**Kick-off: powered knee exoskeleton for foot soldiers**

An army trials unit wants soldiers' knees relieved on slopes, on stairs and when rising from a squat under load. We need a worn, battery-powered exoskeleton that helps both knees. The rucksack stays on the soldier's back, and the suit need not carry it. Orders come in ones and twos, about ten suits a year, and each must adjust to whoever wears it next.

**Performance**
- 40 N m at each knee in short efforts, and 400 degrees/s for a quick step.
- Six hours at an average of 50 W from the batteries. They are changed in the field without tools or switching off.
- No more than 11 kg with batteries.

**Fit**
- Worn over uniform and unaltered issue boots.
- Waist 850 to 1,000 mm over clothing; hip joint to knee joint 390 to 450 mm.
- Knee free from straight to 110 degrees. Hip free to 100 degrees forward, 15 back and 30 out.
- No more than 75 mm thick beside the knee, for vehicle hatches and the other leg.

**Safety and service**
- It must never push a knee past straight, even at full torque.
- With the power off or stopped, the wearer can walk on. A stop control lies within the wearer's reach.
- No moving joint at the knee may nip fingers or cloth.
- A damaged leg is exchanged in the field within ten minutes, with hand tools.
- Rain, mud and sun, from -10 to 40 degrees C.

**Means**
We have a small-series workshop with suppliers around it: sewing, welding, plastics and metal casting, forging, electronics assembly, CNC machining, printing in several plastics, tube and sheet work, moulding, gear cutting, heat treatment and plating.

**Design reasoning**

**What the knee asks for**

The hard case is rising from a squat: 40 N m at each knee for a few seconds. A quick step needs 400 degrees/s, or 67 rpm. I let the driver give 48 N m and size the structure for that. Six hours at 50 W is 300 Wh.

The torque reaches the wearer as pushes on thigh and shin. With a shin shell centred 205 mm below the knee, 48 N m is 48 / 0.205 = 234 N there.

**Only the knees are driven, and nothing goes under the boot**

Driven hips would leave 50 / 4 = 12.5 W for each joint and add two drives. A frame down to foot plates pays only if it carries the rucksack, which isn't asked, and it would interfere with the boots. So each leg ends in a shell above the boot, and a belt only keeps the suit from sliding down.

The motors could sit on the belt and pull cables. On a pulley of 40 mm radius, 40 N m is a pull of 1,000 N, and half a turn of sheath at a friction of 0.1 loses 27 % of it. The drive therefore sits beside the knee.

**A drive that is thin and still swings free**

A frameless motor, 70 x 10 mm, gives 0.75 N m continuously and 2.1 N m at its peak. Two planetary stages of 6:1 make 36:1. At 90 % that is 0.75 x 36 x 0.9 = 24 N m continuous, and 48 N m at the driver's 14 A.

A single 9:1 stage would need 40 / (9 x 0.95) = 4.7 N m from the motor. That takes about 2.2 times the motor, or 0.3 kg more at each knee, against roughly 0.1 kg for the stage it saves. A 100:1 reducer fails the other way. The rotor's inertia, about 0.0716 x 0.0226² = 3.7e-5 kg m², grows with the ratio squared: 0.05 kg m² at 36:1, but 0.37 at 100:1, as much as a lower leg. With the power off the wearer would have to swing that too, and could hardly walk on. For the same reason there is no brake.

Both stages run in one ring gear of 42CrMo4, module 0.7, with 18, 36 and 90 teeth. At 48 N m each output planet loads its pin with 48 / (3 x 0.0189) = 850 N, and each mesh with half of that. On the sun's teeth this is 423 / (8 x 0.7 x 0.31) = 244 MPa at the root and some 1,190 MPa on the flanks, which suits case-hardened 16MnCr5 with its limits of about 430 and 1,500. One four-point thin section bearing, 50.8 x 63.5 mm, carries the output. From stop ring to cap the drive is 67.4 mm thick.

A spoked 7075 disc between gearbox and shin link carries strain gauges, so the controller regulates torque as well as angle.

**Stops that can't nip**

Lugs on the shin link run in two closed tracks of a ring on the thigh side, which the link covers to within 0.4 mm. They meet steel pads at 0 degrees and hard rubber at 125. At 39.6 mm from the axis, each 0.1 mm that rubber gave at full torque would be 0.14 degrees past straight. The steel pads are ground at assembly, with 48 N m on the knee, until it stops at 0 degrees. Should one of them bear it all, it takes 48 / 0.0396 = 1.2 kN, or 29 MPa. Two dowels, 54.6 mm apart, take the ring's torque into the frame with 48 / 0.0546 = 0.88 kN each. If only the pad far from them bears, its 1.2 kN passes 83 mm from their middle: that is 1.2 x 83 / 54.6 = 1.8 kN each, and 2.1 kN at most with their share of the push itself, or 140 MPa in the ring's 7075. An open lug and post would be simpler, but would shut like scissors.

**From drive to leg**

The thigh frame is milled from 7075 plate: bearing seat, rod channel and electronics bay are one piece, so they stay in line. A front cuff sits 165 mm above the knee. 72 mm below the knee a hinge allows the shin 12 degrees each way, because shins don't stand square to the drive.

The shin band meets its knuckle in a lap with two 5 mm dowels, 32 mm apart: 48 / 0.032 = 1.5 kN each at most. One dowel has a hole and the other a slot pointing at it, so any band fits any knuckle.

The shin shell is bent both along the leg and round it. A printed shell would take one of these across its layers, where it is weakest, and ten suits a year don't pay for an injection mould. It is vacuum-cast in tough polyurethane, with a steel nut plate behind the band's screws.

**A hip that follows the wearer**

A rod end would be the simplest hip, but it tilts only some 15 degrees, and it lets the leg twist until the drive leaves the side of the knee. Two crossed pins do better: a 12 mm stub axle for the swing and, 40 mm below it, a 6 mm pin for the spread. They allow 20 back to 120 forward, and 15 in to 40 out. One M6 screw and a washer keep a leg on its axle.

For length, a 24 x 12 mm rod slides 40 mm each way in the thigh housing under a clamping lever. A dowel in a closed groove ends the slide.

**Batteries, stop button and wet weather**

One large battery would shut the suit down at each change. Two packs of twelve 18650 cells, 43.2 V and 3.5 Ah, slide into keyed rails on the back of the belt, and one runs the suit while the other is changed.

Knees also brake. A full or cold pack refuses that current, so at 52 V a chopper switches on a 5.6 ohm resistor under a finned sink: 52² / 5.6 = 480 W for short bursts. The resistor is rated for 200 W, and braking fades from 55 degrees C at the sink, so how long a burst and a descent may last has to be worked out.

The stop button sits on the left hip, shielded by two cheeks. It breaks the enable line, which turns off all the motor transistors, and both knees swing free.

Each leg has a power cable with an in-line connector, and a signal cable that runs down a groove in the rod. The signal cable is 400 mm long from plug to rod; the hip's range and the longest thigh take 350. Gaskets, glands, a lip seal and silicone are meant to keep water out.

**Made ten at a time**

Nothing here pays for steel moulds or forging dies. Most structural parts are milled or turned, flat ones cut by laser, and most covers and cases printed in ASA, which stands sunlight. Printed covers and lids lie with a sealing or outer face on the bed; the controller case lies on its back, so that its latches bend along the layers. Foam, webbing and fabric are cut from stock. Motors, bearings, bushes, encoders, buckles, connectors, buttons, cell blocks and screws are bought.

**Order of assembly and service**

1. Bearing, carrier and both gear stages go into the thigh frame, then motor and cap. Six long screws from the leg side hold the stack.
2. Torque disc, shin link, stop ring and sensor cover follow, and come off again in turn.
3. Driver board, leads, rod and covers close the thigh.
4. Hip lug, thigh band and yoke go on the rod, then cuff, shin shell and straps are fitted.
5. The legs go on their axles at the belt; controller, packs and stop button follow.

**Check against the brief**

- Torque: met by calculation, 48 N m for short efforts; to be confirmed on the bench. Continuous torque is 24 N m, and the driver cuts back as the windings warm.
- Speed: met by calculation at 43.2 V, with 520 degrees/s. At 36 V the 437 leave only 9 % for the drop under load, which has to be worked out from the motor's curve and tested.
- Six hours: met by calculation, down to two thirds of the cells' capacity. Two packs give 2 x 151 = 302 Wh with new, warm cells only, and leave no reserve for cold or aged ones. So each suit comes with a third pack, carried in the rucksack: at two thirds of capacity, three still give 302 Wh. Whether aged cells keep that much at -10 degrees C is to be tested. If not, cells of more capacity are needed, as a fourth pack would pass 11 kg.
- Change of batteries: no tools needed; the live change is to be tested. A pack slides up by about 114 mm to come out, so a low rucksack must be lifted or taken off first. The trials unit must be asked whether it may; otherwise the rails must let the packs out sideways.
- Rucksack on the back: to be tested. The controller's heat sink stands 69 mm out behind the belt and may meet a low pack. If it does, the controller must become flatter or sit lower.
- Mass: to be weighed. The pieces add up to about 9.8 kg, or 10.5 with the third pack; thicker shin shells would make it about 10.8, still under 11. The hinge covers and the stopped driver's circuit must fit into the 0.2 kg left.
- Uniform: met. Boots: missed, even for the largest wearer. Their top must lie at least 325 mm below the knee, and the shin's length can't be adjusted. By usual body proportions, boots 200 mm high leave 390 x 0.285 / 0.245 - 200 = 254 mm on the smallest wearer and 323 on the largest. Shorter shells and wraps must be made that end above the boots. Their straps and the harder push of a shorter lever have to be worked out, and they must be tried on short wearers.
- Next wearer: met for waist and thigh length within the limits below. The cuff and calf straps take only 40 mm of girth either way, so each suit comes with a set 20 mm shorter and a set 80 mm longer. Together they reach from 60 mm less to 120 mm more, which has to be checked against the soldiers' girths.
- Waist: met, about 830 to 1,050 mm. Near the small end the left hip plate must be moved back on the belt.
- Hip to knee: met, 380 to 460 mm.
- Knee and hip angles: met, 0 to 125 degrees at the knee, and 120 forward, 20 back and 40 out at the hip. Full inward spread works only while the other leg stands aside.
- Thickness beside the knee: met, 67.4 mm.
- Never past straight: met at a steady 48 N m. At 29 MPa a steel pad shortens by 29 / 200,000 x 5 = 0.0007 mm, and the play and give behind it are taken up by grinding it under that torque. The driver slows the knee over the last 15 degrees: at 400 degrees/s, or 7 rad/s, rotor and lower leg carry 0.42 x 7² / 2 = 10 J, which 48 N m stops within 10 / 48 = 0.21 rad, or 12 degrees. From the drive's 520 degrees/s, or 9.1 rad/s, it would take 0.42 x 9.1² / 2 / 48 = 0.36 rad, or 21 degrees, so the driver never pushes toward straight above 400. The harder blow on the gears, and how far it springs the stop, are to be tested, also with the power off.
- Walking on unpowered: to be tested. The price is that a knee gives no support once stopped, even in mid-squat. A slow sinking is missed: on a stop under load the driver must briefly short the motor's windings from stored charge. The circuit for it, how long it holds and how fast the knee then sinks have to be worked out and tested, and so has whether the next step stays free.
- Stop within reach: met, 157 mm above the left hip's axle.
- Nips at the knee: met at the drive's stops, with a 0.4 mm gap. Missed at the shin hinge: gaps of up to 2.5 mm close as the shin tilts and may catch thin cloth. A rubber sleeve must cover this hinge. How it is held, follows 12 degrees of tilt each way and lets the pin out has to be worked out and tested.
- Exchange of a leg: one screw and two plugs; the ten minutes are to be timed.
- Rain, mud, sun and temperature: to be tested.
- Ten a year: met, without steel moulds or forging dies.

The weakest piece is the shin shell. I estimate 33 MPa at 48 N m against a strength of 60, and its fatigue life is unknown, so a first shell must be cycled. For repeated load it must first be thickened to see 15 MPa, a quarter of that strength, as a break could mean a fall. This is still missed: how thick it must be has to be worked out, above all at the nut plate, where only 6 mm lie under the band.

The model that follows doesn't have the stopped driver's circuit, the hinge cover, the thicker shin shell or the short shins. Nor does it show the third pack, which is like the other two, or the shorter and longer straps. Next:

1. Test the straight stop; work out and test the stopped driver, hinge cover and shin shell.
2. Then add the short shins; release waits for all five.

design.py (build123d, millimetres) builds the pieces and their assembly, and ends with product, the parts list, where each made piece names the folder of its shop programs. Its other words: bodies: what moves as one, the first standing still; joins: how the copies of a body hold; joints: a tree, each at 0 in the pose drawn; stops: copies that meet at the end of a range; couples: gears, screws, belts and cables; cables: drawn only; order: each copy with the way it comes from, and how far; show: about six seconds of the product at work; stands: false if it is held, hung or bolted down; mounted: what a wall, door or bench holds; limbs: a latch, tab or flap that bends as part of its piece; yearly: how many are made in a year; spec: the ratings, loads, sizes and flows of such a product; drives: what moves each axis. Part 1 of 5:

FILE: design.py
"""Field-type powered knee exoskeleton: belt, controller, control pod, two battery packs and two legs with a passive hip and a driven knee."""

import math
from functools import cache

from build123d import *


# Leg pieces are drawn for the left leg: x up the limb, y forward, z outward, origin on the knee axis at the shin link's leg side.
# Pieces that wrap round a limb: z up the limb, x forward, angles from the front toward the outside.

# ---- Axes and pose
HIP_X, HIP_HEIGHT, TOE_OUT = 193, 633.5, 8  # heights count from the lowest edge, at the top of the boots
HIP_DROP, THIGH_LENGTH, LENGTH_TRAVEL = 40, 380, 40
SHIN_HINGE_X, SHIN_HINGE_Z = -72, 6
SWING_RANGE, SPREAD_RANGE, KNEE_RANGE, SHIN_TILT = (-20, 120), (-15, 40), (0, 125), 12
LEFT, RIGHT = 1, -1
SIDES = (LEFT, RIGHT)
POSE = {LEFT: dict(swing=34, spread=0, knee=71, tilt=6), RIGHT: dict(swing=31, spread=8, knee=69, tilt=-10)}

# ---- Fasteners and fits
PITCH = {2: 0.4, 3: 0.5, 4: 0.7, 5: 0.8, 6: 1, 12: 1.5}
TAP_DRILL = {2: 1.6, 3: 2.5, 4: 3.3, 5: 4.2, 6: 5, 12: 10.5}
CLEAR = {2: 2.4, 3: 3.4, 4: 4.5, 5: 5.5, 6: 6.6}
SUNK_HEAD = 2.24  # ISO 10642 head, in diameters
LEAD_IN, SLIP, PRESS, BOND, REGISTER_PLAY, RING_PRESS = 0.3, 0.02, 0.02, 0.04, 0.06, 0.01
BUSH_FLANGE_T, BUSH_BEND_R, BUSH_CHAMFER, END_PLAY = 1, 0.9, 1, 0.1  # rolled flanged bushes ISO 3547: the seat's chamfer clears the bend under the flange
INSERT_HOLE, INSERT_DEPTH = {3: 4}, 6.5

# ---- Knee: two planetary stages of 6 to 1 in one ring gear
MODULE, SUN_TEETH, PLANET_TEETH, RING_TEETH, BACKLASH, PRESSURE_ANGLE = 0.7, 18, 36, 90, 0.08, 20
STAGE_RATIO = 1 + RING_TEETH // SUN_TEETH
PLANET_R, PLANET_ANGLES, PLANET_EDGE = MODULE * (SUN_TEETH + PLANET_TEETH) / 2, (0, 120, 240), 0.2
HUB_D, CAP_D = 92, 86
LINK_T, LINK_FLOOR, LINK_LEDGE, LINK_WINDOW_D, CHAMBER_D = 8, 3, 4, 41, 83
LINK_COVES, FRAME_COVES = ((46, 99), (46, 170)), ((61, 60), (46, 70), (46, -40), (61, -28))  # where the outlines have inside corners
SEAL_D, SEAL_Z, SEAL_LIP = 89, 6.5, 0.8
FRAME_Z = 8.5
BEARING_BORE, BEARING_OD, BEARING_W, BEARING_BALL, BEARING_BALLS, BEARING_Z = 50.8, 63.5, 6.35, 3.18, 33, 9.5
INNER_SHOULDER_D, OUTER_SHOULDER_D = 53.6, 61
BEARING_TOP, SHIM_T = BEARING_Z + BEARING_W, 0.3
PLATE_Z = BEARING_TOP + SHIM_T
RETAINER_T = 1.52
DISC_D, DISC_RIM_D, DISC_HUB_D, DISC_TOP, SPOKES, SPOKE_W, SPOKE_RELIEF, WINDOW_R = 68, 52, 39, 7.5, 8, 5, 0.3, 2
DISC_BOSS_D, GAUGE_Z = 37, 6.3  # the gauges lie in a recess, 1.7 under the bearing's retainer
DISC_HUB_TOP, GAUGE_R = BEARING_Z - RETAINER_T, (DISC_HUB_D + DISC_RIM_D) / 4
RIM_PCD, HUB_PCD, HUB_DOWEL_PCD, HUB_DOWEL_D, HUB_DOWEL_L, HUB_DOWEL_Z, PILOT_D, PILOT_Z = 60, 28, 31, 4, 10, 4.5, 12, 4
CARRIER_TOP, THRUST_WASHER, THRUST_BALL_D = 17.2, (14.4, 56), 3
OUTPUT_PIN_D, OUTPUT_PIN_L, OUTPUT_PLANET_W, NEEDLE_OD, NEEDLE_D = 6, 16, 8, 10, 1.5
OUTPUT_PLANET_Z = CARRIER_TOP + SHIM_T
SPLINE_D, SPLINE_BORE, SUN_JOURNAL_D, SUN_JOURNAL_L, SUN_W = 13, 11.6, 5, 5, 8.5
INPUT_CARRIER_Z, INPUT_CARRIER_T, INPUT_LOBE_R, INPUT_WAIST_R = OUTPUT_PLANET_Z + SUN_W, 2.66, 5.5, 13
INPUT_PIN_D, INPUT_COLLAR_D, INPUT_PLANET_W, INPUT_BEARING_OD = 4, 5.4, 4, 9
INPUT_PLANET_Z = INPUT_CARRIER_Z + INPUT_CARRIER_T + SHIM_T
RING_D, RING_Z, RING_TOP, GEAR_HOUSING_TOP, GROOVE_Z = 72, PLATE_Z + 1, 33.6, 32.5, 22.5
RING_DOWEL_D, RING_DOWEL_L, RING_DOWEL_Z, STACK_PCD, STACK_SEAT_Z, STACK_SCREW_L = 3, 20, 11.5, 79, 12, 40

# ---- Knee: frameless motor 70 x 10 and its encoder
STATOR_D, STATOR_BORE, STATOR_L, WINDING_H, WINDING_D, STATOR_SLOTS = 70, 51, 10, 5, 66, 18
ROTOR_BORE, ROTOR_L, AIR_GAP, ROTOR_POLES = 40, 14, 0.6, 20
MOTOR_FLOOR_Z, STATOR_Z, CAP_Z, SPIGOT_D, WINDING_ROOM_D, LEAD_SLOT_W, LEAD_SLOT_Z = 34.7, 40.3, 45, 73.6, 68, 8, 36
ROTOR_Z = STATOR_Z - (ROTOR_L - STATOR_L) / 2
SPIGOT_TOP = ROTOR_Z + ROTOR_L  # the bore guides the stator before the magnets pull on it
SHAFT_D, ROTOR_BEARING_OD, ROTOR_BEARING_W, ROTOR_BEARING_Z, MOTOR_BOSS_D, MOTOR_BOSS_BORE = 8, 16, 5, (34, 40), 21, 14.5
SHAFT_COLLAR_D, SHAFT_HEX, HEX_LEAD_IN, PINION_W, SHAFT_THREAD_L = 10, 6.8, 0.4, 4.2, 6.5
HUB_Z, HUB_WEB, HUB_BORE, HUB_FLANGE_D, HUB_FLANGE_T = ROTOR_BEARING_Z[1] + ROTOR_BEARING_W, (45.8, 48), 36.5, 43, 1
HOLDER_D, HOLDER_H, HOLDER_FLATS, HOLDER_STUD, MAGNET_D, MAGNET_H, MAGNET_SEAT = 10, 4.2, 9, 5.5, 6, 2.5, 2
ENCODER_D, ENCODER_T, ENCODER_Z, ENCODER_PCD, ENCODER_POST_D, ENCODER_THREAD = 30, 0.8, 54, 23, 5, 3.9
CAP_ROOM_Z, CAP_CROWN_D, CAP_CEILING, CAP_NOTCH_Z = 55.3, 65.6, 55.9, 54
CAP_POCKET_D, CAP_POCKET_Z, CAP_GROOVE_Z, LEAD_TAPE, LEAD_TAPE_X = 36, 56.6, 56.3, (7, 16, 0.15), 22.5
CAP_RIM_Z, CAP_LAND_D, CAP_LAND_Z, BOSS_D, BOSS_FLATS, BOSS_Z, CAP_APEX = 52.5, 59, 57.6, 56, 50, 59.4, 60.8

# ---- Knee: stops, output encoder, gauge amplifier
TRACK_R, TRACK_W, TRACK_WALL, TRACK_ANGLES, STOP_GAP, STOP_LUG_H, STOP_LUG_SPAN, STOP_LUG_PLAY, STOP_PAD_T = 39.6, 10, 1.4, (90, 270), 0.4, 5, 9, 0.5, 5
STOP_FOOT_R, STOP_FOOT_SPAN, STOP_Z, STOP_SCREW, STOP_SEAT, STOP_DOWEL, STOP_DOWEL_Z = 60, 36, -6.6, (52.5, 9.5), (8.2, -1), (53, 31), 4.5
CODE_RING_BORE, CODE_RING_T, READER_GAP = 76, 4, 0.6
READER_X, READER, READER_WINDOW, READER_SCREW_Y, READER_EAR, READER_EAR_T = 39.8, (4.4, 9), (36, 42.2, 12.6), 9, 11.5, 1.5
LEAD_GROOVE_W, GROOVE_SEAL_X, DRAIN_D, MOTOR_SEAL_X = 9, (43, 60), 3, (39.8, 42.8)
SENSOR_COVER_D, SENSOR_COVER_T, SENSOR_COVER_PCD, SENSOR_ROOM_Z, SENSOR_GASKET_D = 58, 3, 48, -1.6, 54
AMPLIFIER_D, AMPLIFIER_T, AMPLIFIER_PCD, AMPLIFIER_PAD_D = 36, 0.8, 30, 4.4
FLEX_GROOVE_W, FLEX_GROOVE_Z, FLEX_GROOVE_ANGLE, GAUGE, GAUGE_GRID = 4, 1.6, 180, (3.5, 3, 0.1), (2.4, 1.2, 0.05)

# ---- Thigh housing
SPLIT_Z, FLOOR_Z, SPINE_Z, COVER_Z, GASKET_T, GASKET_GAP, GASKET_STOP_D, COVER_WALL, COVER_ROOF, COVER_EDGE_R = 24, 11, 42, 38, 1.5, 1, 6, 2.4, 3.4, 6
SPINE_TOP, SPINE_BACK, SPINE_FRONT, FLANGE_BACK, FLANGE_Z = 254, -15, 18, -22, 30
BULGE_BACK, BULGE_X, BULGE_Z = -29, (118, 139), 38
BAY_FRONT, BAY_TOP, BAY_BOTTOM, BAY_WALL = 82, (251, 224), ((60, 82), (24, 46)), 3
LEVER_AT, LEVER_BOSS_R, LEVER_Z = (241, -23), 7.5, 36
JAW_HEEL, JAW_LIFT, JAW_REACH, JAW_PLAY, SPINE_POCKET_TOP = 3, 1, 19, 0.4, 220
FLANGE_SCREWS, BULGE_SCREW, SPINE_SCREWS = ((217, -18), (167, -18)), (113, -20), ((245, 15), (160, 15), (95, 15))
NOTCH_SCREWS, NOTCH_W, COVER_SCREW, COVER_SEAT_Z = ((152, 77.5), (73, 77.5)), 9, (218, 38), 28
COVER_X = (32.2, 250)
FACET, FACET_DEPTH, SCALLOP = ((184, 64), (166, 46), (100, 43), (118, 72), (170, 72)), 1.8, (84, 131, 76.5)
COVER_LIP_X, COVER_LIP_W, COVER_LIP_T, LIP_GROOVE_W = (66, 240), 2.5, 2.6, 3
GUARD_R, GUARD_ANGLES, GUARD_Z, GUARD_WALL, GUARD_SCREW, GUARD_SEAT_Z, GUARD_WAY_Z = 61, (-40, 70), 51, 2, (53.5, 24), 20, 30
GUARD_STEP_ANGLE, GUARD_STEP_W, GUARD_STEP_DEPTH = 40, 2, 1.5
CHANNEL_POCKETS, WALL_NOTCHES = ((56.7, 86), (98, 128), (178, 196)), ((66, 82), (180, 194))
BAY_STOCK, CORNER_R = ((170, 85), (157, 73, 6), (140, 73, 6), (133, 66, 6), (92, 66, 6), (85, 73, 6), (20, 73), (20, 85)), 3.3
CABLE_CLIP_AT, CABLE_CLIP_W, CABLE_CLIP_T, CABLE_CLIP_THREAD = (92, 0), 8, 0.75, 6
GLAND_X, SIDE_HOLE_Z, GLAND_L = 187, (FRAME_Z + SPLIT_Z) / 2, 8
DRIVER_AT, DRIVER, DRIVER_HOLES, DRIVER_POST_D, THERMAL_PAD = (141, 45.2, 14), (126, 40, 1.6), (118, 32), 6, (52, 30)

# ---- Rod and hip
ROD_W, ROD_T, ROD_Z, ROD_X, ROD_PLAY, ROD_EDGE = 24, 12, 26, (140, 323), 0.1, 0.5
TONGUE_W, TONGUE_TOP, ROD_SCREW_X = 18, 351, 337
LAP_DOWEL_D, LAP_DOWEL_L, LAP_DOWEL_PITCH = 4, 10, 17
ROD_STOP, ROD_STOP_D, STOP_GROOVE_W, STOP_GROOVE_DEPTH = (206, 5), 4, 4.2, 4.5
CABLE_GROOVE_Y, CABLE_GROOVE_W, CABLE_GROOVE_DEPTH = -8.5, 5, 6
TICK_PITCH, TICK_W, TICK_DEPTH = 10, 1.2, 0.3
LUG_W, LUG_HEAD_R, LUG_FLAT, SPREAD_PIN_D = 14, 8, 5, 6
YOKE_R, YOKE_T, YOKE_W, SWING_PIN_D, SWING_STOP_R = 18, 14, 26, 12, 12.5
HIP_PLATE_Z, HIP_PLATE_T, HIP_PLATE_W, HIP_PLATE_X, HIP_PLATE_SEAT, HIP_PLATE_WINDOW = -8.05, 6, 66, (64, 128), (8, 1.2), (26, 22)
PIN_HEAD_H, CLIP_GROOVE_D, CLIP_T, PIN_END = 1.5, 4, 0.7, 1.5
SWING_FLANGE_T, SWING_FLANGE_PCD, SWING_ROOT_R, SWING_THREAD, SWING_WASHER, HIP_PAD_D, HIP_PAD_T = 4, 25, 0.8, 10, (6.4, 18, 1.6), 44, 6

# ---- Thigh cuff and upper thigh band
CUFF_AT, CUFF_R, CUFF_PAD_T, CUFF_SHELL_T, CUFF_SPAN, CUFF_PAD_SPAN, CUFF_PAD_LIP = (165, 8, -85), 70, 6, 3, 82, 68, 3
CUFF_H, CUFF_END_H, CUFF_SLOT, CUFF_SCREWS = 104, (92, 68), (70, 75), ((-2, 14), (-2, -14), (-48, 14), (-48, -14))
BAR_W, BAR_T, BAR_END, BAR_KINK, BAR_BEND_R = 50, 6.35, -62, 13, 42
BRACKET_T, BRACKET_X, BRACKET_Z, BRACKET_FRAME_X, BRACKET_BAR_PITCH, BRACKET_BAR_Z = 9.53, (88, 137, 187), (-14, 8, 24), (100, 125), 18, -4
BAND_Z, BAND_R, BAND_T = -72, 85.5, 5
BAND_PLATE_EDGE, BAND_PLATE_T, BAND_SLOT_AT, BAND_SLOT = ((12, 365, 40), (38, 350, 8), (38, 302, 8)), 1.5, (33, 326), (4, 36)
BAND_EDGE = ((-24, 290, 14), (10, 284, 150), (70, 298, 200), (140, 297, 200), (205, 266, 200), (262, 239, 120), (318, 250, 26),
             (318, 306, 22), (250, 310, 120), (200, 330, 200), (120, 374, 200), (50, 376, 200), (5, 366, 60), (-24, 346, 18))  # angle, height, corner radius
BAND_LOCK_X, BAND_TAIL, BAND_ANCHOR = 322, -36, (50, 34)  # the buckle's height, and the angles at which the webbings end
BAND_WEBBING = ((-78, 272), (-45, 290), (-16, BAND_LOCK_X), (4, BAND_LOCK_X))  # angle and height of its middle line
LOCK_L, LOCK_BAR_X, LOCK_LIP, FOLD_R, FOLD_DIP, FOLD_RUN = 24, 4, (3.2, 2.1), 2, 50, 1.5
BAND_NUT_D, BAND_NUT_T, BAND_NUT_BOSS_D, BAND_NUT_L, BAND_NUT_PINS = 22, 2.2, 10, 5.8, (3, 15)
WEBBING_T, WIDE_WEBBING, NARROW_WEBBING, LOOP_LEAD = 1.3, 38, 25, 2
STRAP_DIP_R, STRAP_TAPE_SPAN, STRAP_TAIL_END = 4, (146, 262), 143

# ---- Shin
EARS, EAR_END, EAR_ROOT, SHIN_PIN_D, KNUCKLE_T, PLUG_AT = (8, 16, 40, 48), 6.5, -54, 6, 2 * SHIN_HINGE_Z, (-57, 28)
KNUCKLE_ROOM = EAR_END * math.cos(math.radians(SHIN_TILT)) + KNUCKLE_T / 2 * math.sin(math.radians(SHIN_TILT))  # the ears meet the knuckle's shoulders at full tilt
SHIN_BAND_X, SHIN_BAND_W, SHIN_BAND_T, SHIN_BAND_R, SHIN_BAND_Y, SHIN_BAND_END, SHIN_BAND_CORNER = -122, 44, 6.35, 8, (30, 61), -63, 7
SHIN_SCREW_PITCH, KNUCKLE_SEAT_Z, SHELL_SCREW_Z = 24, 3.2, -55
SHIN_LAP_Y, SHIN_LAP_PITCH, SHIN_DOWEL_D, SHIN_DOWEL_L, SHIN_DOWEL_PITCH, SHIN_DOWEL_SEAT = 40, 13, 5, 12, 32, 6
SHIN_SLOT_W, SHIN_SLOT_L = SHIN_DOWEL_D + 0.05, SHIN_DOWEL_D + 0.5
NUT_PLATE_X, NUT_PLATE_W, NUT_PLATE_T, NUT_BOSS_D, NUT_BOSS_L, NUT_PLATE_PLAY = (-27, 21), 20, 3.5, 10, 6, 0.2
SHELL_BOSS_WALL, SHELL_BOSS_RUN, SHELL_BOSS_SLOPE, FITTING_ROOT = 3.5, 18, 22, 0.8
CALF_AT, CALF_R, CALF_TAPER, WRAP_T, WRAP_H, WRAP_SPAN, WRAP_WINDOW = (-82, -15, -72), 64, 0.105, 5, 240, 150, (114, -98, -192)
SHELL_TOP, SHELL_BOTTOM, WING_T, PLATE_T, RIDGE_T, RIDGE_W = -10, -236, 3, 5, 10, (30, 22)
WING_EDGE = ((30, -13, 40), (58, SHELL_TOP, 15), (78, SHELL_TOP, 8), (90, -40, 10), (90, -88, 8), (78, -108, 10), (58, -128, 15), (58, -178, 15), (90, -200, 6), (90, SHELL_BOTTOM, 0))
PLATE_EDGE = ((28, -17, 30), (52, -15, 8), (56, -84, 10), (38, -112, 12), (38, -186, 12), (54, -206, 8), (54, -232, 4))
RIDGE_GROOVE, GROOVE_W, GROOVE_DEPTH = (-72, -214), 13, 5
WRAP_WEBBING_ANGLE, WRAP_WEBBING_SPAN, WRAP_WEBBING_Z, LOWER_WEBBING_Z, WRAP_WEBBING_SUNK = 130, 10, (-92, -4), (-237, -199), 0.8
CALF_STRAP_Z, EAR_SPAN, EAR_SLOT, EAR_T, EAR_MARGIN = (-62, -218), (61, 94), (75, 81), 3, 5

# ---- Belt
BELT_RISE, BELT_H, BELT_T, BELT_SIDE, BELT_BACK_R, BELT_FRONT_R = 96, 72, 3, (56, 38), 102, 92
BELT_FLAP_X, BELT_TONGUE_X, BELT_JOGGLE, BELT_PATCH_X, BELT_PATCH_H, BELT_PATCH_T = 6, 70, (-68, 12, 20), -50, 68, 1
BELT_PAD_H, BELT_PAD_T, BELT_LINER_T, BELT_PAD_END, BELT_COLUMNS, BELT_TAKE_IN, BELT_LINING_L = 78, 5, 6, 16, 5, 220, 190
BELT_SCREWS, BACKING, BACKING_HOLE, BACKING_T, BELT_SPACER_D, BELT_HOLE_D = (40, 44), (58, 62), 36, 4.76, 7, 7.4
BUCKLE_L, BUCKLE_SOCKET, BUCKLE_W, BUCKLE_H, BUCKLE_BAR, BUCKLE_WALL, BUCKLE_MOUTH = 63, 41, 43.5, 8.5, 4, 1.5, 7.5
BELT_LOOP_R, BELT_LOOP_X, BELT_TAIL, BELT_SLIDER_AT = 3.6, 28, 58, 30

# ---- Controller and battery packs on the back of the belt: x across, y up, z away from the belt
CASE_W, CASE_Y, CASE_Z, CASE_WALL, CASE_FLOOR, TOWER_W, SHELF_Y, TOWER_TOP, LID_T = 246, -72, 42, 3, 3, 80, -45, 69, 3.04
CASE_SEAT_Z, GLAND_Z, GLAND_HOLE_D, SIGNAL_SOCKET_X, POD_SOCKET = 5, 21, 12.4, 14, (-70, 12.5)
LID_SCREWS, LID_POST_D = ((35.5, 64.5), (35.5, -67.5), (104, -67.5), (104, -49.5)), 9
MAIN_AT, MAIN_W, MAIN_Y, MAIN_T, MAIN_HOLE_X, MAIN_HOLE_Y, MAIN_POST_D = (0, -18, 10), 70, (-43, 73), 1.6, 31, (-39, 31, 69), 8
RESISTOR_Y, RESISTOR, RESISTOR_BASE_T, RESISTOR_BODY, RESISTOR_PITCH = -23, (38, 25, 12), 2, 18, 30  # SOT-227
SINK_W, SINK_Y, SINK_H, SINK_BASE, SINK_RIB, SINK_FINS, SINK_FIN_T, SINK_THREAD = 64, (-52, 68), 23, 3, (8, 10), 8, 1.3, 6
CUT_OUT_Y, CUT_OUT, CUT_OUT_TAB, PROBE_Y, PROBE, STUD_L = 5.5, (16, 10), (10, 4.8, 0.5), 30, (7, 6), 8
PACK_X, PACK, PACK_WALL, PACK_FLANGE, PACK_PLAY, RAIL_H, SHELF_RIB, SHELF_RIB_X = 80, (74, 138, 45), 2, 2.5, 0.3, 8, (3, 1.5), 28
LATCH_W, LATCH_ROOT, LATCH_GAP, HOOK_H, HOOK_L, LATCH_PRESS = 18, 49.5, 1.5, 3.5, 7, 5.5
CELL_D, CELL_L, CELL_PITCH, CELL_WALL, CELL_ROWS, CELL_PAD, PROTECTION_T = 18.6, 65.3, 19.2, 1.1, 6, (56, 104, 3), 5  # 18650 at its largest
BLADE, BLADE_PITCH, BLADE_PLAY, PLUG_BODY, PLUG_RISE, PLUG_DEEP = (1, 5, 4.5), 8, 0.35, (30, 12, 4), 7, 6
SKIRT_WALL, SKIRT_PLAY, SKIRT_DEEP, PLUG_SEAL_D, PLUG_SEAL_Z, PLUG_GROOVE = 2, 0.2, 11, 1.5, 4.5, (2, 1)

# ---- Control pod on the left hip plate, in its coordinates with z from its face
POD_X, POD_W, POD_Z, POD_LID_T, POD_AXIS_Z, POD_GLAND_X, POD_STOP_Y, POD_START_Y, BUTTON_HOLE_D = (80, 130), 76, 36, 3, 20.5, 99, -14, 17, 16.2

# ---- Where the leads end on each board, in the board's own x and y
DRIVER_PORTS = dict(power=(41, 0), motor=(-49, 0), signal=(-27, -15), thermistor=(-49, -15), encoder=(-43, 14.3), torque=(-26, 14.3), reader=(-13.5, 15))
MAIN_PORTS = dict(pack=(28, -4), power=(28, -24), signal=(SIGNAL_SOCKET_X, -23), pod=(-20, -38.3), brake=(0, 36), sink=(-29.5, 46))
ENCODER_PORT, AMPLIFIER_PORT, GAUGE_PORT, GAUGE_WINDOWS = (9.5, 0), (-8, 0), (9.5, 60), (45, 90, 225, 270)
POWER_PLUG_L, POWER_PLUG_Z, POWER_PLUG_PITCH, PACK_PLUG_H, PACK_PLUG_PITCH = 16.5, 5, 3.96, (18, 11), 5  # JST VH, mated, and the top and foot of an XT30 plug
SIGNAL_PLUG_H, SIGNAL_PLUG_PITCH, GAUGE_PLUG_L, FLAT_PLUG_L, FLAT_PLUG_Z = 7.3, 1.25, 4, 4.4, 1  # JST GH and SH, mated, and Hirose FH12
POWER_CABLE_D, SIGNAL_CABLE_D, INLINE_PLUG, ELBOW = 5.5, 4.5, (12, 66), (12, 14, 28)
CORE_D, PHASE_WIRE_D, READER_LEAD_D, WIRE_D, FLAT_LEAD_T, COIL_R, COIL_TURNS = 2.2, 1.8, 1.6, 1.2, 0.12, (34.4, 37), 5
ENCODER_LEAD_W, TORQUE_LEAD_W = 4.5, 3.5  # flat cables of 8 and 6 ways at 0.5 pitch, so that they can't be swapped
# Where each lead passes the bay's wall, as x and z
PHASE_WAYS, SIGNAL_WAY, POWER_WAY = ((73.2, 20), (70.8, 20), (68.4, 20)), (78, 21), (GLAND_X, 17.2)
ENCODER_WAY, READER_WAY, TORQUE_WAY, THERMISTOR_WAY = (70.8, 22.6), (72, 17), (76.5, 17), (68.4, 17)
# Where each lead leaves the motor, and passes under the gear housing, as y and z
PHASE_EXITS, ENCODER_EXIT, THERMISTOR_EXIT = [(2.2 * k, STATOR_Z - 2) for k in (-1, 0, 1)], (0, CAP_Z - 1.5), (-1.1, STATOR_Z - 0.75)
READER_PASS, TORQUE_PASS = (2.6, 13.6), (-2, 14.6)
INLINE_PLUG_AT = {LEFT: (268, -82, 66), RIGHT: (253, -67, 12)}


# ---- Helpers
def polar(r, angle):
    return r * math.cos(math.radians(angle)), r * math.sin(math.radians(angle))


def ring_of(pcd, count, first=0):
    return [polar(pcd / 2, first + k * 360 / count) for k in range(count)]


def grid(dx, dy, at=(0, 0)):
    return [(at[0] + i * dx / 2, at[1] + j * dy / 2) for i in (-1, 1) for j in (-1, 1)]


STACK_HOLES, RING_DOWELS = ring_of(STACK_PCD, 6, 30), ring_of(RING_D, 3, 60)
HUB_HOLES, HUB_DOWELS, PLANET_PINS = ring_of(HUB_PCD, 6, 30), ring_of(HUB_DOWEL_PCD, 3, 60), ring_of(2 * PLANET_R, 3)
RIM_HOLES, SENSOR_COVER_HOLES, ENCODER_HOLES = ring_of(RIM_PCD, SPOKES, 180 / SPOKES), ring_of(SENSOR_COVER_PCD, 4, 45), ring_of(ENCODER_PCD, 2, 90)
STOP_HOLES, STOP_DOWELS = [(STOP_SCREW[0], s * STOP_SCREW[1]) for s in SIDES], [polar(STOP_DOWEL[0], s * STOP_DOWEL[1]) for s in SIDES]
AMPLIFIER_HOLES, READER_HOLES = ring_of(AMPLIFIER_PCD, 3), [(READER_X, s * READER_SCREW_Y) for s in SIDES]
DRIVER_POSTS, MAIN_HOLES = grid(*DRIVER_HOLES, DRIVER_AT), [(s * MAIN_HOLE_X, y) for s in SIDES for y in MAIN_HOLE_Y]
MAIN_POSTS = [(MAIN_AT[0] + x, MAIN_AT[1] + y) for x, y in MAIN_HOLES]
LID_POSTS = [(s * x, y) for s in SIDES for x, y in LID_SCREWS]
ACROSS = Plane((0, 0, 0), (1, 0, 0), (0, -1, 0))  # sketch x is x, sketch y is z, heights run along -y


def outline(*corners):
    """A face through corners (x, y) or (x, y, radius)."""
    face = Face(Wire.make_polygon([c[:2] for c in corners]))
    for c in corners:
        if len(c) > 2 and c[2]:
            face = face.fillet_2d(c[2], [face.vertices().sort_by_distance(c[:2])[0]])
    return face if face.normal_at().Z > 0 else -face


def oblong(x0, x1, y0, y1, r=0):
    return outline((x0, y0, r), (x1, y0, r), (x1, y1, r), (x0, y1, r))


def disc(d, at=(0, 0)):
    return Face(Wire.make_circle(d / 2, Plane((*at, 0))))


def sector(r0, r1, a0, a1):
    arcs = [Edge.make_three_point_arc(*[polar(r, a) for a in (a0, (a0 + a1) / 2, a1)]) for r in (r0, r1)]
    face = Face(Wire([*arcs, *[Edge.make_line(polar(r0, a), polar(r1, a)) for a in (a0, a1)]]))
    return face if face.normal_at().Z > 0 else -face


def hexagon(flats):
    return outline(*ring_of(flats / math.cos(math.radians(30)), 6))


def blended(shape, r, *corners):
    """The face with its corners nearest to these points rounded."""
    face = shape.face()
    for at in corners:
        face = face.fillet_2d(r, [face.vertices().sort_by_distance(at)[0]])
    return face


def inset(face, by):
    smaller = Face(face.outer_wire().offset_2d(-by))
    return smaller if smaller.normal_at().Z > 0 else -smaller


def slab(shape, z0, z1, mode=Mode.ADD, on=Plane.XY):
    extrude([on.offset(z0) * face for face in shape.faces()], amount=z1 - z0, dir=on.z_dir, mode=mode)


def pocket(shape, z0, z1, on=Plane.XY):
    slab(shape, z0, z1, Mode.SUBTRACT, on)


def posts(points, d, z0, z1, mode=Mode.ADD, on=Plane.XY):
    with Locations(*[on * Pos(x, y, (z0 + z1) / 2) for x, y in points]):
        Cylinder(d / 2, abs(z1 - z0), mode=mode)


def holes(points, d, z0, z1, on=Plane.XY):
    posts(points, d, z0, z1, Mode.SUBTRACT, on)


def tapped(points, d, mouth, end, on=Plane.XY):
    """Blind threads from mouth to end, drilled two pitches deeper."""
    holes(points, d, mouth, end, on)
    holes(points, TAP_DRILL[d], mouth, end + math.copysign(2 * PITCH[d], end - mouth), on)


def reamed(points, d, mouth, end, on=Plane.XY):
    """Blind seats from mouth to end, on whose step a dowel stops."""
    holes(points, d, mouth, end, on)
    holes(points, round(d - 0.2, 1), mouth, end + math.copysign(0.6, end - mouth), on)


def cones(points, d, mouth, way, on=Plane.XY, depth=None):
    """Countersinks or lead-ins of 90 degrees, d across at the mouth, that run in along way."""
    depth = depth or d / 2 - 0.5
    with Locations(*[on * Pos(x, y, mouth) * Rot(0 if way > 0 else 180, 0, 0) for x, y in points]):
        Cone(d / 2, d / 2 - depth, depth, align=(Align.CENTER, Align.CENTER, Align.MIN), mode=Mode.SUBTRACT)


def bush_seat(points, bore, z0, z1, on=Plane.XY):
    """The seat of two rolled flanged bushes, chamfered at both ends."""
    holes(points, bore + 2, z0, z1, on)
    for mouth, other in ((z0, z1), (z1, z0)):
        cones(points, bore + 2 + 2 * BUSH_CHAMFER, mouth, other - mouth, on, BUSH_CHAMFER)


def turned(profile, mode=Mode.ADD):
    """Revolves (diameter, z) corners about z; a third number is the radius of the arc that reaches that corner, negative if it is hollow."""
    with BuildSketch(Plane.XZ) as section:
        with BuildLine():
            for a, b in zip(profile, [*profile[1:], profile[0]]):
                if len(b) > 2:
                    RadiusArc((a[0] / 2, a[1]), (b[0] / 2, b[1]), -b[2])
                else:
                    Line((a[0] / 2, a[1]), (b[0] / 2, b[1]))
        make_face()
    revolve(section.sketch, Axis.Z, mode=mode)


def lathe_part(outside, inside=()):
    """A turned shape from its outside and its bore, both listed upward."""
    bore = list(inside)[::-1] or [(0, p[1]) for p in (outside[-1], outside[0]) if p[0]]
    turned([*outside, *bore])


def sleeve(d, z0, z1, edge=LEAD_IN):
    """Corners of a diameter with a chamfer at each end; a negative edge gives a bore."""
    return [(d - 2 * edge, z0), (d, z0 + abs(edge)), (d, z1 - abs(edge)), (d - 2 * edge, z1)]


def mirrored(left):
    with BuildPart() as right:
        mirror(left, Plane.XZ)
    return right.part


def tooth_flank(teeth, r, thicker):
    """Half the angle that a tooth spans at radius r."""
    pitch_r, press = MODULE * teeth / 2, math.radians(PRESSURE_ANGLE)
    roll = math.acos(min(pitch_r * math.cos(press) / r, 1))
    return math.degrees((math.pi * MODULE / 2 + thicker) / (2 * pitch_r) + math.tan(press) - press - math.tan(roll) + roll)


def gear(teeth, inner=False):
    """Involute teeth with one on +x; inner gives the room inside a ring gear."""
    pitch_r, thicker = MODULE * teeth / 2, BACKLASH if inner else -BACKLASH
    root, tip = (pitch_r - MODULE, pitch_r + 1.25 * MODULE) if inner else (pitch_r - 1.25 * MODULE, pitch_r + MODULE)
    edges = []
    for k in range(teeth):
        middle = k * 360 / teeth
        rise, fall = [[polar(r, middle + way * tooth_flank(teeth, r, thicker)) for r in (root, pitch_r, tip)] for way in (-1, 1)]
        after = polar(root, middle + 360 / teeth - tooth_flank(teeth, root, thicker))
        edges += [Edge.make_three_point_arc(*rise), Edge.make_line(rise[2], fall[2]), Edge.make_three_point_arc(*fall[::-1]), Edge.make_line(fall[0], after)]
    return Face(Wire(edges))


def walk(path):
    """Stations (point, heading) along a path (start, heading, steps); a step is a length, or (radius, degrees to the left)."""
    at, heading, steps = Vector(*path[0]), path[1], path[2]
    stations = [(at, heading)]
    for step in steps:
        for _ in range(2):
            if isinstance(step, tuple):
                at, heading = at + Vector(*polar(2 * step[0] * math.sin(math.radians(abs(step[1]) / 4)), heading + step[1] / 4)), heading + step[1] / 2
            else:
                at = at + Vector(*polar(step / 2, heading))
            stations.append((at, heading))
    return stations


def length_of(*steps):
    return sum(step[0] * math.radians(abs(step[1])) if isinstance(step, tuple) else step for step in steps)


def stretch(path, start, end):
    """The part of a path between two lengths along it."""
    def between(low, high):
        shares = [(min(high, length_of(*path[2][:k + 1])) - max(low, length_of(*path[2][:k]))) / length_of(step) for k, step in enumerate(path[2])]
        return [(step[0], share * step[1]) if isinstance(step, tuple) else share * step for step, share in zip(path[2], shares) if share > 1e-6]
    at, heading = walk((*path[:2], between(0, start)))[-1]
    return (at.X, at.Y), heading, between(start, end)


def beside(path, along):
    """The plane so far along a path that faces to its right, with x along it."""
    at, heading, _ = stretch(path, along, along)
    return Plane((*at, 0), (*polar(1, heading), 0), (*polar(1, heading - 90), 0))


def strip(path, thick):
    """The edge view of a bent strip whose middle follows the path."""
    left, right = [[at + Vector(*polar(way * thick / 2, heading + 90)) for at, heading in walk(path)] for way in (1, -1)]
    edges = [Edge.make_line(left[0], right[0]), Edge.make_line(left[-1], right[-1])]
    for k, step in enumerate(path[2]):
        for side in (left, right):
            edges.append(Edge.make_three_point_arc(*side[2 * k:2 * k + 3]) if isinstance(step, tuple) else Edge.make_line(side[2 * k], side[2 * k + 2]))
    return Face(Wire(edges))


def on_cone(u, v, radius, taper, out):
    """The point u round and v up a cone that has this radius at v = 0, and out above its surface."""
    lean = math.atan(taper)
    return Vector(*polar(radius + v * taper + out * math.cos(lean), math.degrees(u / radius)), v - out * math.sin(lean))


def chart(radius, corners):
    """An outline on a limb, from corners (angle, height, corner radius)."""
    return outline(*[(radius * math.radians(a), *rest) for a, *rest in corners])


def both_sides(edge):
    return [*edge, *[(-a, *rest) for a, *rest in edge[::-1]]]


def wrapped(flat, radius, thick, taper=0, lift=0):
    """The flat outline laid round a cylinder or cone, with square-cut edges."""
    box, margin, low, high = flat.bounding_box(), 3, lift, lift + thick
    section = [on_cone(box.min.X - margin, v, radius, taper, out) for v, out in ((box.min.Y - margin, low), (box.min.Y - margin, high), (box.max.Y + margin, high), (box.max.Y + margin, low))]
    tube = Solid.revolve(Face(Wire.make_polygon(section)), math.degrees((box.size.X + 2 * margin) / radius), Axis.Z)
    rails = [[Edge.make_spline([on_cone(*tuple(edge @ (k / 12))[:2], radius, taper, out) for k in range(13)], parameters=list(range(13))) for out in (low - 1, high + 1)] for edge in flat.edges()]
    halves = tube.split(Shell([Face.make_surface_from_curves(*pair) for pair in rails]), keep=Keep.BOTH)
    return min(halves, key=lambda half: half.bounding_box().size.Z)


def radial(angle, r, z):
    """A plane on a limb's round, facing outward."""
    return Plane((*polar(r, angle), z), (*polar(1, angle + 90), 0), (*polar(1, angle), 0))


# ---- Knee drive
CENTRE = [(0, 0)]
NEEDLE_SEAT_D, INPUT_SEAT_D, ROTOR_SEAT_D, OUTPUT_SEAT_D = [d - RING_PRESS for d in (NEEDLE_OD, INPUT_BEARING_OD, ROTOR_BEARING_OD, BEARING_OD)]
OUTPUT_PIN_HOLE, HUB_DOWEL_HOLE, RING_DOWEL_HOLE, STOP_PIN_HOLE, LAP_DOWEL_HOLE = [d - PRESS for d in (OUTPUT_PIN_D, HUB_DOWEL_D, RING_DOWEL_D, ROD_STOP_D, LAP_DOWEL_D)]
SUN_TOP, SHAFT_TOP, HUB_FACE = INPUT_CARRIER_Z + INPUT_CARRIER_T, HUB_WEB[1] - END_PLAY, LINK_FLOOR + SPOKE_RELIEF
BALL_SEAT_D, BALL_SEAT_Z = THRUST_BALL_D + 0.1, INPUT_PLANET_Z - END_PLAY - THRUST_BALL_D
GEAR_HOUSING_OUTSIDE = [(HUB_D - 1, PLATE_Z), (HUB_D, PLATE_Z + 0.5), (HUB_D, GEAR_HOUSING_TOP - 1), (HUB_D - 2, GEAR_HOUSING_TOP)]
GEAR_HOUSING_GROOVE = (HUB_D - 1.2, GROOVE_Z, 1.3)
MOTOR_HOUSING_OUTSIDE = [(CAP_D - 1, GEAR_HOUSING_TOP), (CAP_D, GEAR_HOUSING_TOP + 0.5), (CAP_D, CAP_Z), (SPIGOT_D - REGISTER_PLAY, CAP_Z), *sleeve(SPIGOT_D - REGISTER_PLAY, CAP_Z, SPIGOT_TOP)[2:]]
CAP_OUTSIDE = [(CAP_D - 0.6, CAP_Z), (CAP_D, CAP_Z + LEAD_IN), (CAP_D, CAP_RIM_Z), (CAP_D - 4, CAP_RIM_Z + 2.6, 2.7), (CAP_LAND_D, CAP_LAND_Z, 150),
               (BOSS_D, CAP_LAND_Z), (BOSS_D - 3.6, BOSS_Z), (0, CAP_APEX, 250)]
CARRIER_OUTSIDE = [*sleeve(PILOT_D - SLIP, PILOT_Z, BEARING_Z)[:2], (PILOT_D - SLIP, BEARING_Z), *sleeve(BEARING_BORE + RING_PRESS, BEARING_Z, PLATE_Z)[:2],
                   (BEARING_BORE + RING_PRESS, PLATE_Z), (INNER_SHOULDER_D, PLATE_Z), (INNER_SHOULDER_D, CARRIER_TOP)]
CARRIER_BUSH_D, CARRIER_CHAMFER, CARRIER_RECESS_D, CARRIER_RECESS_Z = 7, 0.5, 12, OUTPUT_PLANET_Z - BUSH_FLANGE_T - 0.05
DISC_OUTSIDE = [*sleeve(DISC_D - SLIP, LINK_FLOOR, DISC_TOP), (DISC_BOSS_D, DISC_TOP), (DISC_BOSS_D, DISC_HUB_TOP)]
ROTOR_HUB_OUTSIDE = [*sleeve(ROTOR_BORE - BOND, ROTOR_Z, ROTOR_Z + ROTOR_L)[:2], (ROTOR_BORE - BOND, ROTOR_Z + ROTOR_L), (HUB_FLANGE_D, ROTOR_Z + ROTOR_L), (HUB_FLANGE_D, ROTOR_Z + ROTOR_L + HUB_FLANGE_T)]
PLANET_PIN_OUTSIDE = [*sleeve(INPUT_PIN_D + PRESS, 0, INPUT_CARRIER_T, 0.2)[:2], (INPUT_PIN_D + PRESS, INPUT_CARRIER_T), (INPUT_COLLAR_D, INPUT_CARRIER_T), (INPUT_COLLAR_D, INPUT_CARRIER_T + SHIM_T),
                      (INPUT_PIN_D - SLIP, INPUT_CARRIER_T + SHIM_T), *sleeve(INPUT_PIN_D - SLIP, 0, INPUT_CARRIER_T + SHIM_T + INPUT_PLANET_W, 0.2)[2:]]
HOLDER_OUTSIDE = [(3.2, -HOLDER_STUD), (4, 0.4 - HOLDER_STUD), (4, -1.3), (3, -1.3), (3, 0), (HOLDER_D, 0), *sleeve(HOLDER_D, 0, HOLDER_H)[2:]]


@cache
def make_gear_housing():
    with BuildPart() as housing:
        lathe_part(GEAR_HOUSING_OUTSIDE, [(OUTER_SHOULDER_D, PLATE_Z), (OUTER_SHOULDER_D, RING_Z), (RING_D, RING_Z), *sleeve(RING_D, RING_Z, GEAR_HOUSING_TOP, -LEAD_IN)[2:]])
        d, z, w = GEAR_HOUSING_GROOVE
        pocket(disc(HUB_D + 1) - disc(d), z, z + w)
        holes(STACK_HOLES, CLEAR[3], PLATE_Z, GEAR_HOUSING_TOP)
        holes(RING_DOWELS, RING_DOWEL_D, PLATE_Z, GEAR_HOUSING_TOP)
    return housing.part


@cache
def make_ring_gear():
    with BuildPart() as ring:
        lathe_part(sleeve(RING_D - REGISTER_PLAY, RING_Z, RING_TOP))
        pocket(gear(RING_TEETH, inner=True), RING_Z, RING_TOP)
        holes(RING_DOWELS, RING_DOWEL_D, RING_Z, RING_TOP)  # half of each dowel lies in the ring
    return ring.part


def planet(width, bore):
    with BuildPart() as wheel:
        slab(gear(PLANET_TEETH), 0, width)
        turned([(0, 0), *sleeve(bore, 0, width, -PLANET_EDGE), (0, width)], Mode.SUBTRACT)
    return wheel.part


@cache
def make_output_planet():
    return planet(OUTPUT_PLANET_W, NEEDLE_SEAT_D)  # seat of a needle bearing HK0608


@cache
def make_input_planet():
    return planet(INPUT_PLANET_W, INPUT_SEAT_D)  # seat of a bearing 684


@cache
def make_output_sun():
    with BuildPart() as sun:
        slab(gear(SUN_TEETH), OUTPUT_PLANET_Z, INPUT_CARRIER_Z)
        lathe_part([*sleeve(SUN_JOURNAL_D - 2 * SLIP, OUTPUT_PLANET_Z - SUN_JOURNAL_L, OUTPUT_PLANET_Z)[:2], (SUN_JOURNAL_D - 2 * SLIP, OUTPUT_PLANET_Z)])
        with BuildPart():  # the teeth run on as a spline, with their tips turned down
            lathe_part([(SPLINE_D, INPUT_CARRIER_Z), *sleeve(SPLINE_D, INPUT_CARRIER_Z, SUN_TOP)[2:]])
            slab(gear(SUN_TEETH), INPUT_CARRIER_Z, SUN_TOP, Mode.INTERSECT)
        holes(CENTRE, BALL_SEAT_D, BALL_SEAT_Z, SUN_TOP)  # the ball in it stops the sun on the rotor shaft's end
    return sun.part

@cache
def make_rotor_shaft():
    pinion_top = INPUT_PLANET_Z + PINION_W
    with BuildPart() as shaft:
        slab(gear(SUN_TEETH), INPUT_PLANET_Z, pinion_top)
        posts(CENTRE, SHAFT_COLLAR_D, pinion_top, ROTOR_BEARING_Z[0])
        posts(CENTRE, SHAFT_D, ROTOR_BEARING_Z[0], HUB_Z - END_PLAY)  # seat of two bearings 688
        with BuildPart():
            lathe_part([(SHAFT_D, HUB_Z - END_PLAY), *sleeve(SHAFT_D, HUB_Z, SHAFT_TOP, 2 * HEX_LEAD_IN)[2:]])
            slab(hexagon(SHAFT_HEX - SLIP), HUB_Z - END_PLAY, SHAFT_TOP, Mode.INTERSECT)
        tapped(CENTRE, 4, SHAFT_TOP, SHAFT_TOP - SHAFT_THREAD_L)
    return shaft.part


@cache
def make_output_carrier():
    with BuildPart() as carrier:
        lathe_part(CARRIER_OUTSIDE)  # seat of a thin section bearing 50.8 x 63.5
        holes(CENTRE, CARRIER_BUSH_D, PILOT_Z, CARRIER_TOP)
        holes(CENTRE, CARRIER_RECESS_D, CARRIER_RECESS_Z, CARRIER_TOP)
        cones(CENTRE, CARRIER_BUSH_D + 2 * CARRIER_CHAMFER, CARRIER_RECESS_Z, -1, depth=CARRIER_CHAMFER)
        holes(PLANET_PINS, OUTPUT_PIN_HOLE, BEARING_Z, CARRIER_TOP)  # the pins are pressed flush, and stand on the retainer
        holes(HUB_HOLES, 4, BEARING_Z, CARRIER_TOP)
        reamed(HUB_DOWELS, HUB_DOWEL_HOLE, BEARING_Z, HUB_DOWEL_Z + HUB_DOWEL_L)
    return carrier.part


def input_carrier_outline():
    tip = PLANET_R + INPUT_LOBE_R
    return outline(*[(*polar(r, a + turn), corner) for a in PLANET_ANGLES for r, turn, corner in ((tip, -13, 4), (tip, 13, 4), (INPUT_WAIST_R, 60, 12))])


def spline_hole():
    """Pressed on the sun's tips. The flanks bear 41 MPa at peak torque."""
    return ((gear(SUN_TEETH) & disc(SPLINE_D - 1.5 * PRESS)) + disc(SPLINE_BORE)).face()


@cache
def make_input_carrier():
    with BuildPart() as carrier:
        slab(input_carrier_outline() - spline_hole(), INPUT_CARRIER_Z, SUN_TOP)
        holes(PLANET_PINS, INPUT_PIN_D, INPUT_CARRIER_Z, SUN_TOP)
    return carrier.part


def shim(bore, outside):
    with BuildPart() as ring:
        slab(disc(outside) - disc(bore), 0, SHIM_T)
    return ring.part


@cache
def make_thrust_washer():
    return shim(*THRUST_WASHER)


# Both shims are chosen 0.03 thicker than the room that the bearing in hand leaves, so that each of its rings is clamped.
@cache
def make_inner_shim():
    return shim(BEARING_BORE + 0.3, INNER_SHOULDER_D + 1)


@cache
def make_outer_shim():
    return shim(OUTER_SHOULDER_D - 1.2, BEARING_OD - 0.3)


@cache
def make_planet_pin():
    with BuildPart() as pin:
        lathe_part(PLANET_PIN_OUTSIDE)
    return pin.part


@cache
def make_motor_housing():
    with BuildPart() as housing:
        lathe_part(MOTOR_HOUSING_OUTSIDE)
        holes(CENTRE, RING_D, GEAR_HOUSING_TOP, RING_TOP)  # centres on the ring gear
        holes(CENTRE, STATOR_D + BOND, STATOR_Z, SPIGOT_TOP)
        cones(CENTRE, STATOR_D + BOND + 2 * LEAD_IN, SPIGOT_TOP, -1, depth=LEAD_IN)
        holes(CENTRE, WINDING_ROOM_D, MOTOR_FLOOR_Z, STATOR_Z)
        posts(CENTRE, MOTOR_BOSS_D, MOTOR_FLOOR_Z, HUB_Z)
        holes(CENTRE, MOTOR_BOSS_BORE, RING_TOP, HUB_Z)
        holes(CENTRE, ROTOR_SEAT_D, RING_TOP, ROTOR_BEARING_Z[0] + ROTOR_BEARING_W)
        holes(CENTRE, ROTOR_SEAT_D, ROTOR_BEARING_Z[1], HUB_Z)
        cones(CENTRE, ROTOR_SEAT_D + 2 * LEAD_IN, RING_TOP, 1, depth=LEAD_IN)
        cones(CENTRE, ROTOR_SEAT_D + 2 * LEAD_IN, HUB_Z, -1, depth=LEAD_IN)
        pocket(oblong(WINDING_D / 2, CAP_D, -LEAD_SLOT_W / 2, LEAD_SLOT_W / 2), LEAD_SLOT_Z, SPIGOT_TOP)
        holes(STACK_HOLES, CLEAR[3], GEAR_HOUSING_TOP, CAP_Z)
    return housing.part


@cache
def make_rotor_hub():
    with BuildPart() as hub:
        lathe_part(ROTOR_HUB_OUTSIDE)
        holes(CENTRE, HUB_BORE, ROTOR_Z, HUB_WEB[0])
        holes(CENTRE, HUB_BORE, HUB_WEB[1], ROTOR_Z + ROTOR_L + HUB_FLANGE_T)
        posts(CENTRE, SHAFT_COLLAR_D, HUB_Z, HUB_WEB[0])  # bears on the inner ring only
        pocket(hexagon(SHAFT_HEX), HUB_Z, HUB_WEB[1])
        cones(CENTRE, SHAFT_HEX + 2 * HEX_LEAD_IN, HUB_Z, 1, depth=HEX_LEAD_IN + 0.1)
    return hub.part


@cache
def make_magnet_holder():
    with BuildPart() as holder:
        lathe_part(HOLDER_OUTSIDE)
        holes(CENTRE, MAGNET_D + 0.1, HOLDER_H - MAGNET_SEAT, HOLDER_H)
        for s in SIDES:  # spanner flats
            pocket(oblong(-HOLDER_D, HOLDER_D, s * HOLDER_FLATS / 2, s * HOLDER_D), HOLDER_H - MAGNET_SEAT, HOLDER_H)
    return holder.part


@cache
def make_knee_cap():
    with BuildPart() as cap:
        lathe_part(CAP_OUTSIDE)
        for a in range(0, 360, 60):  # bevelled flats of the centre boss
            with BuildSketch(Plane.XZ.rotated((0, 0, a))):
                Polygon((BOSS_FLATS / 2, CAP_LAND_Z), (CAP_D / 2, CAP_LAND_Z), (CAP_D / 2, CAP_LAND_Z + 4), (BOSS_FLATS / 2 - 4, CAP_LAND_Z + 4), align=None)
            extrude(amount=BOSS_D / 2, both=True, mode=Mode.SUBTRACT)
        holes(CENTRE, SPIGOT_D, CAP_Z, SPIGOT_TOP + LEAD_IN)
        holes(CENTRE, WINDING_ROOM_D, CAP_Z, CAP_ROOM_Z)
        holes(CENTRE, CAP_CROWN_D, CAP_Z, CAP_CEILING)
        holes(CENTRE, CAP_POCKET_D, CAP_Z, CAP_POCKET_Z)
        posts(ENCODER_HOLES, ENCODER_POST_D, ENCODER_Z, CAP_POCKET_Z)
        tapped(ENCODER_HOLES, 2, ENCODER_Z, ENCODER_Z + ENCODER_THREAD)
        tapped(STACK_HOLES, 3, CAP_Z, STACK_SEAT_Z + STACK_SCREW_L + 1)
        pocket(oblong(WINDING_D / 2 - 4, STACK_PCD / 2, -LEAD_SLOT_W / 2, LEAD_SLOT_W / 2, CORNER_R), CAP_Z, CAP_NOTCH_Z)  # way of the encoder's flat cable
        pocket(oblong(CAP_POCKET_D / 2 - 4, CAP_CROWN_D / 2 - 1.5, -LEAD_SLOT_W / 2, LEAD_SLOT_W / 2, 1.7), CAP_Z, CAP_GROOVE_Z)
    return cap.part


@cache
def make_torque_disc():
    spokes = [Rot(0, 0, k * 360 / SPOKES + 180 / SPOKES) * oblong(0, DISC_D, -SPOKE_W / 2, SPOKE_W / 2) for k in range(SPOKES)]
    windows = [w.fillet_2d(WINDOW_R, w.vertices()) for w in (disc(DISC_RIM_D) - disc(DISC_HUB_D) - spokes).faces()]
    with BuildPart() as flexure:
        lathe_part(DISC_OUTSIDE)
        pocket(Compound(windows), LINK_FLOOR, DISC_TOP)
        pocket(disc(DISC_RIM_D) - disc(DISC_BOSS_D), GAUGE_Z, DISC_TOP)  # room for the gauges' solder joints, leads and coat
        pocket(disc(DISC_RIM_D), LINK_FLOOR, HUB_FACE)  # the spokes stand clear of the link, and the hub of the amplifier
        posts(AMPLIFIER_HOLES, AMPLIFIER_PAD_D, LINK_FLOOR, HUB_FACE)
        holes(AMPLIFIER_HOLES, 2, LINK_FLOOR, DISC_HUB_TOP)
        holes(CENTRE, PILOT_D, LINK_FLOOR, DISC_HUB_TOP)
        cones(CENTRE, PILOT_D + 2 * LEAD_IN, DISC_HUB_TOP, -1, depth=LEAD_IN)
        holes(RIM_HOLES, 4, LINK_FLOOR, DISC_TOP)
        holes(HUB_DOWELS, HUB_DOWEL_D + SLIP, LINK_FLOOR, DISC_HUB_TOP)
        cones(HUB_DOWELS, HUB_DOWEL_D + 2 * LEAD_IN, DISC_HUB_TOP, -1, depth=LEAD_IN)
        holes(HUB_HOLES, CLEAR[4], LINK_FLOOR, DISC_HUB_TOP)
        cones(HUB_HOLES, 4 * SUNK_HEAD, HUB_FACE, 1)
    return flexure.part


@cache
def make_bearing_retainer():
    with BuildPart() as retainer:
        posts(CENTRE, INNER_SHOULDER_D, 0, RETAINER_T)
        holes(CENTRE, PILOT_D + 0.3, 0, RETAINER_T)
        holes([*HUB_HOLES, *HUB_DOWELS], CLEAR[4], 0, RETAINER_T)
    return retainer.part


TRACK_SPAN = (KNEE_RANGE[1] - KNEE_RANGE[0]) / 2 + STOP_LUG_SPAN  # from a track's middle to the face of each pad
TRACK_ENDS = [middle + way * TRACK_SPAN for middle in TRACK_ANGLES for way in (-1, 1)]
TRACK_FLOOR, STOP_BORE = -STOP_GAP - STOP_PAD_T, 2 * (TRACK_R - TRACK_WALL) - TRACK_W


def stop_foot():
    inner, span = HUB_D / 2 + 0.6, STOP_FOOT_SPAN
    return blended(sector(inner, STOP_FOOT_R, -span, span), 2, *[polar(r, s * span) for r in (inner, STOP_FOOT_R) for s in SIDES])


@cache
def make_stop_block():
    """A ring under the shin link. The link's lugs run in its two closed tracks, and the link covers these to within 0.4, so that no finger or cloth reaches a nip."""
    span = STOP_FOOT_SPAN
    ring = blended(disc(HUB_D) + sector(HUB_D / 2 - 1, STOP_FOOT_R, -span, span), 2, *[polar(STOP_FOOT_R, s * span) for s in SIDES])
    with BuildPart() as block:
        slab(blended(ring, CORNER_R, *[polar(HUB_D / 2, s * span) for s in SIDES]) - disc(STOP_BORE), STOP_Z, -STOP_GAP)
        slab(stop_foot(), -STOP_GAP, FRAME_Z)
        with BuildSketch(Plane.XY.offset(TRACK_FLOOR)):
            for middle in TRACK_ANGLES:
                SlotArc(Edge.make_three_point_arc(*[polar(TRACK_R, middle + way * TRACK_SPAN) for way in (-1, 0, 1)]), TRACK_W)
        extrude(amount=STOP_PAD_T, mode=Mode.SUBTRACT)
        holes(STOP_HOLES, CLEAR[4], STOP_Z, FRAME_Z)
        holes(STOP_HOLES, STOP_SEAT[0], STOP_Z, STOP_SEAT[1])
        reamed(STOP_DOWELS, HUB_DOWEL_D + SLIP, FRAME_Z, STOP_DOWEL_Z - LEAD_IN)  # the dowels carry the torque, 0.9 kN each, or 2.1 kN at most if one steel pad bears it all
        cones(STOP_DOWELS, HUB_DOWEL_D + 2 * LEAD_IN, FRAME_Z, -1, depth=LEAD_IN)
    return block.part


def track_pad(width):
    """Fills a track's round end."""
    half = width / 2
    with BuildPart() as pad:
        slab(blended(disc(width) & oblong(-width, width, 0, width), 0.5, (half, 0), (-half, 0)), 0, STOP_PAD_T)
    return pad.part


@cache
def make_stop_pad():
    """Hard rubber of 90 Shore A, for the bent knee. Two share the peak torque, with 15 MPa, shut in on all sides. The driver fades its torque out over the last 5 degrees."""
    return track_pad(TRACK_W)


@cache
def make_straight_pad():
    """Hardened steel, for the straight knee, drawn as finished: its face is left 0.2 proud, and ground with 48 N m on the knee until this stops at 0 degrees."""
    return track_pad(TRACK_W - BOND)


@cache
def make_sensor_cover():
    with BuildPart() as cover:
        lathe_part([(SENSOR_COVER_D - 2.4, -SENSOR_COVER_T), (SENSOR_COVER_D, 1.2 - SENSOR_COVER_T), (SENSOR_COVER_D, 0)])
        holes(CENTRE, SENSOR_GASKET_D + 0.6, -GASKET_GAP, 0)  # its rim stops on the link, with the gasket squeezed by a third
        holes(CENTRE, LINK_WINDOW_D - 1, SENSOR_ROOM_Z, 0)
        holes(SENSOR_COVER_HOLES, CLEAR[3], -SENSOR_COVER_T, 0)
        cones(SENSOR_COVER_HOLES, 3 * SUNK_HEAD, -SENSOR_COVER_T, 1)
    return cover.part


@cache
def make_sensor_gasket():
    with BuildPart() as gasket:
        slab(disc(SENSOR_GASKET_D) - disc(LINK_WINDOW_D), 0, GASKET_T)
        holes(SENSOR_COVER_HOLES, CLEAR[3], 0, GASKET_T)
    return gasket.part
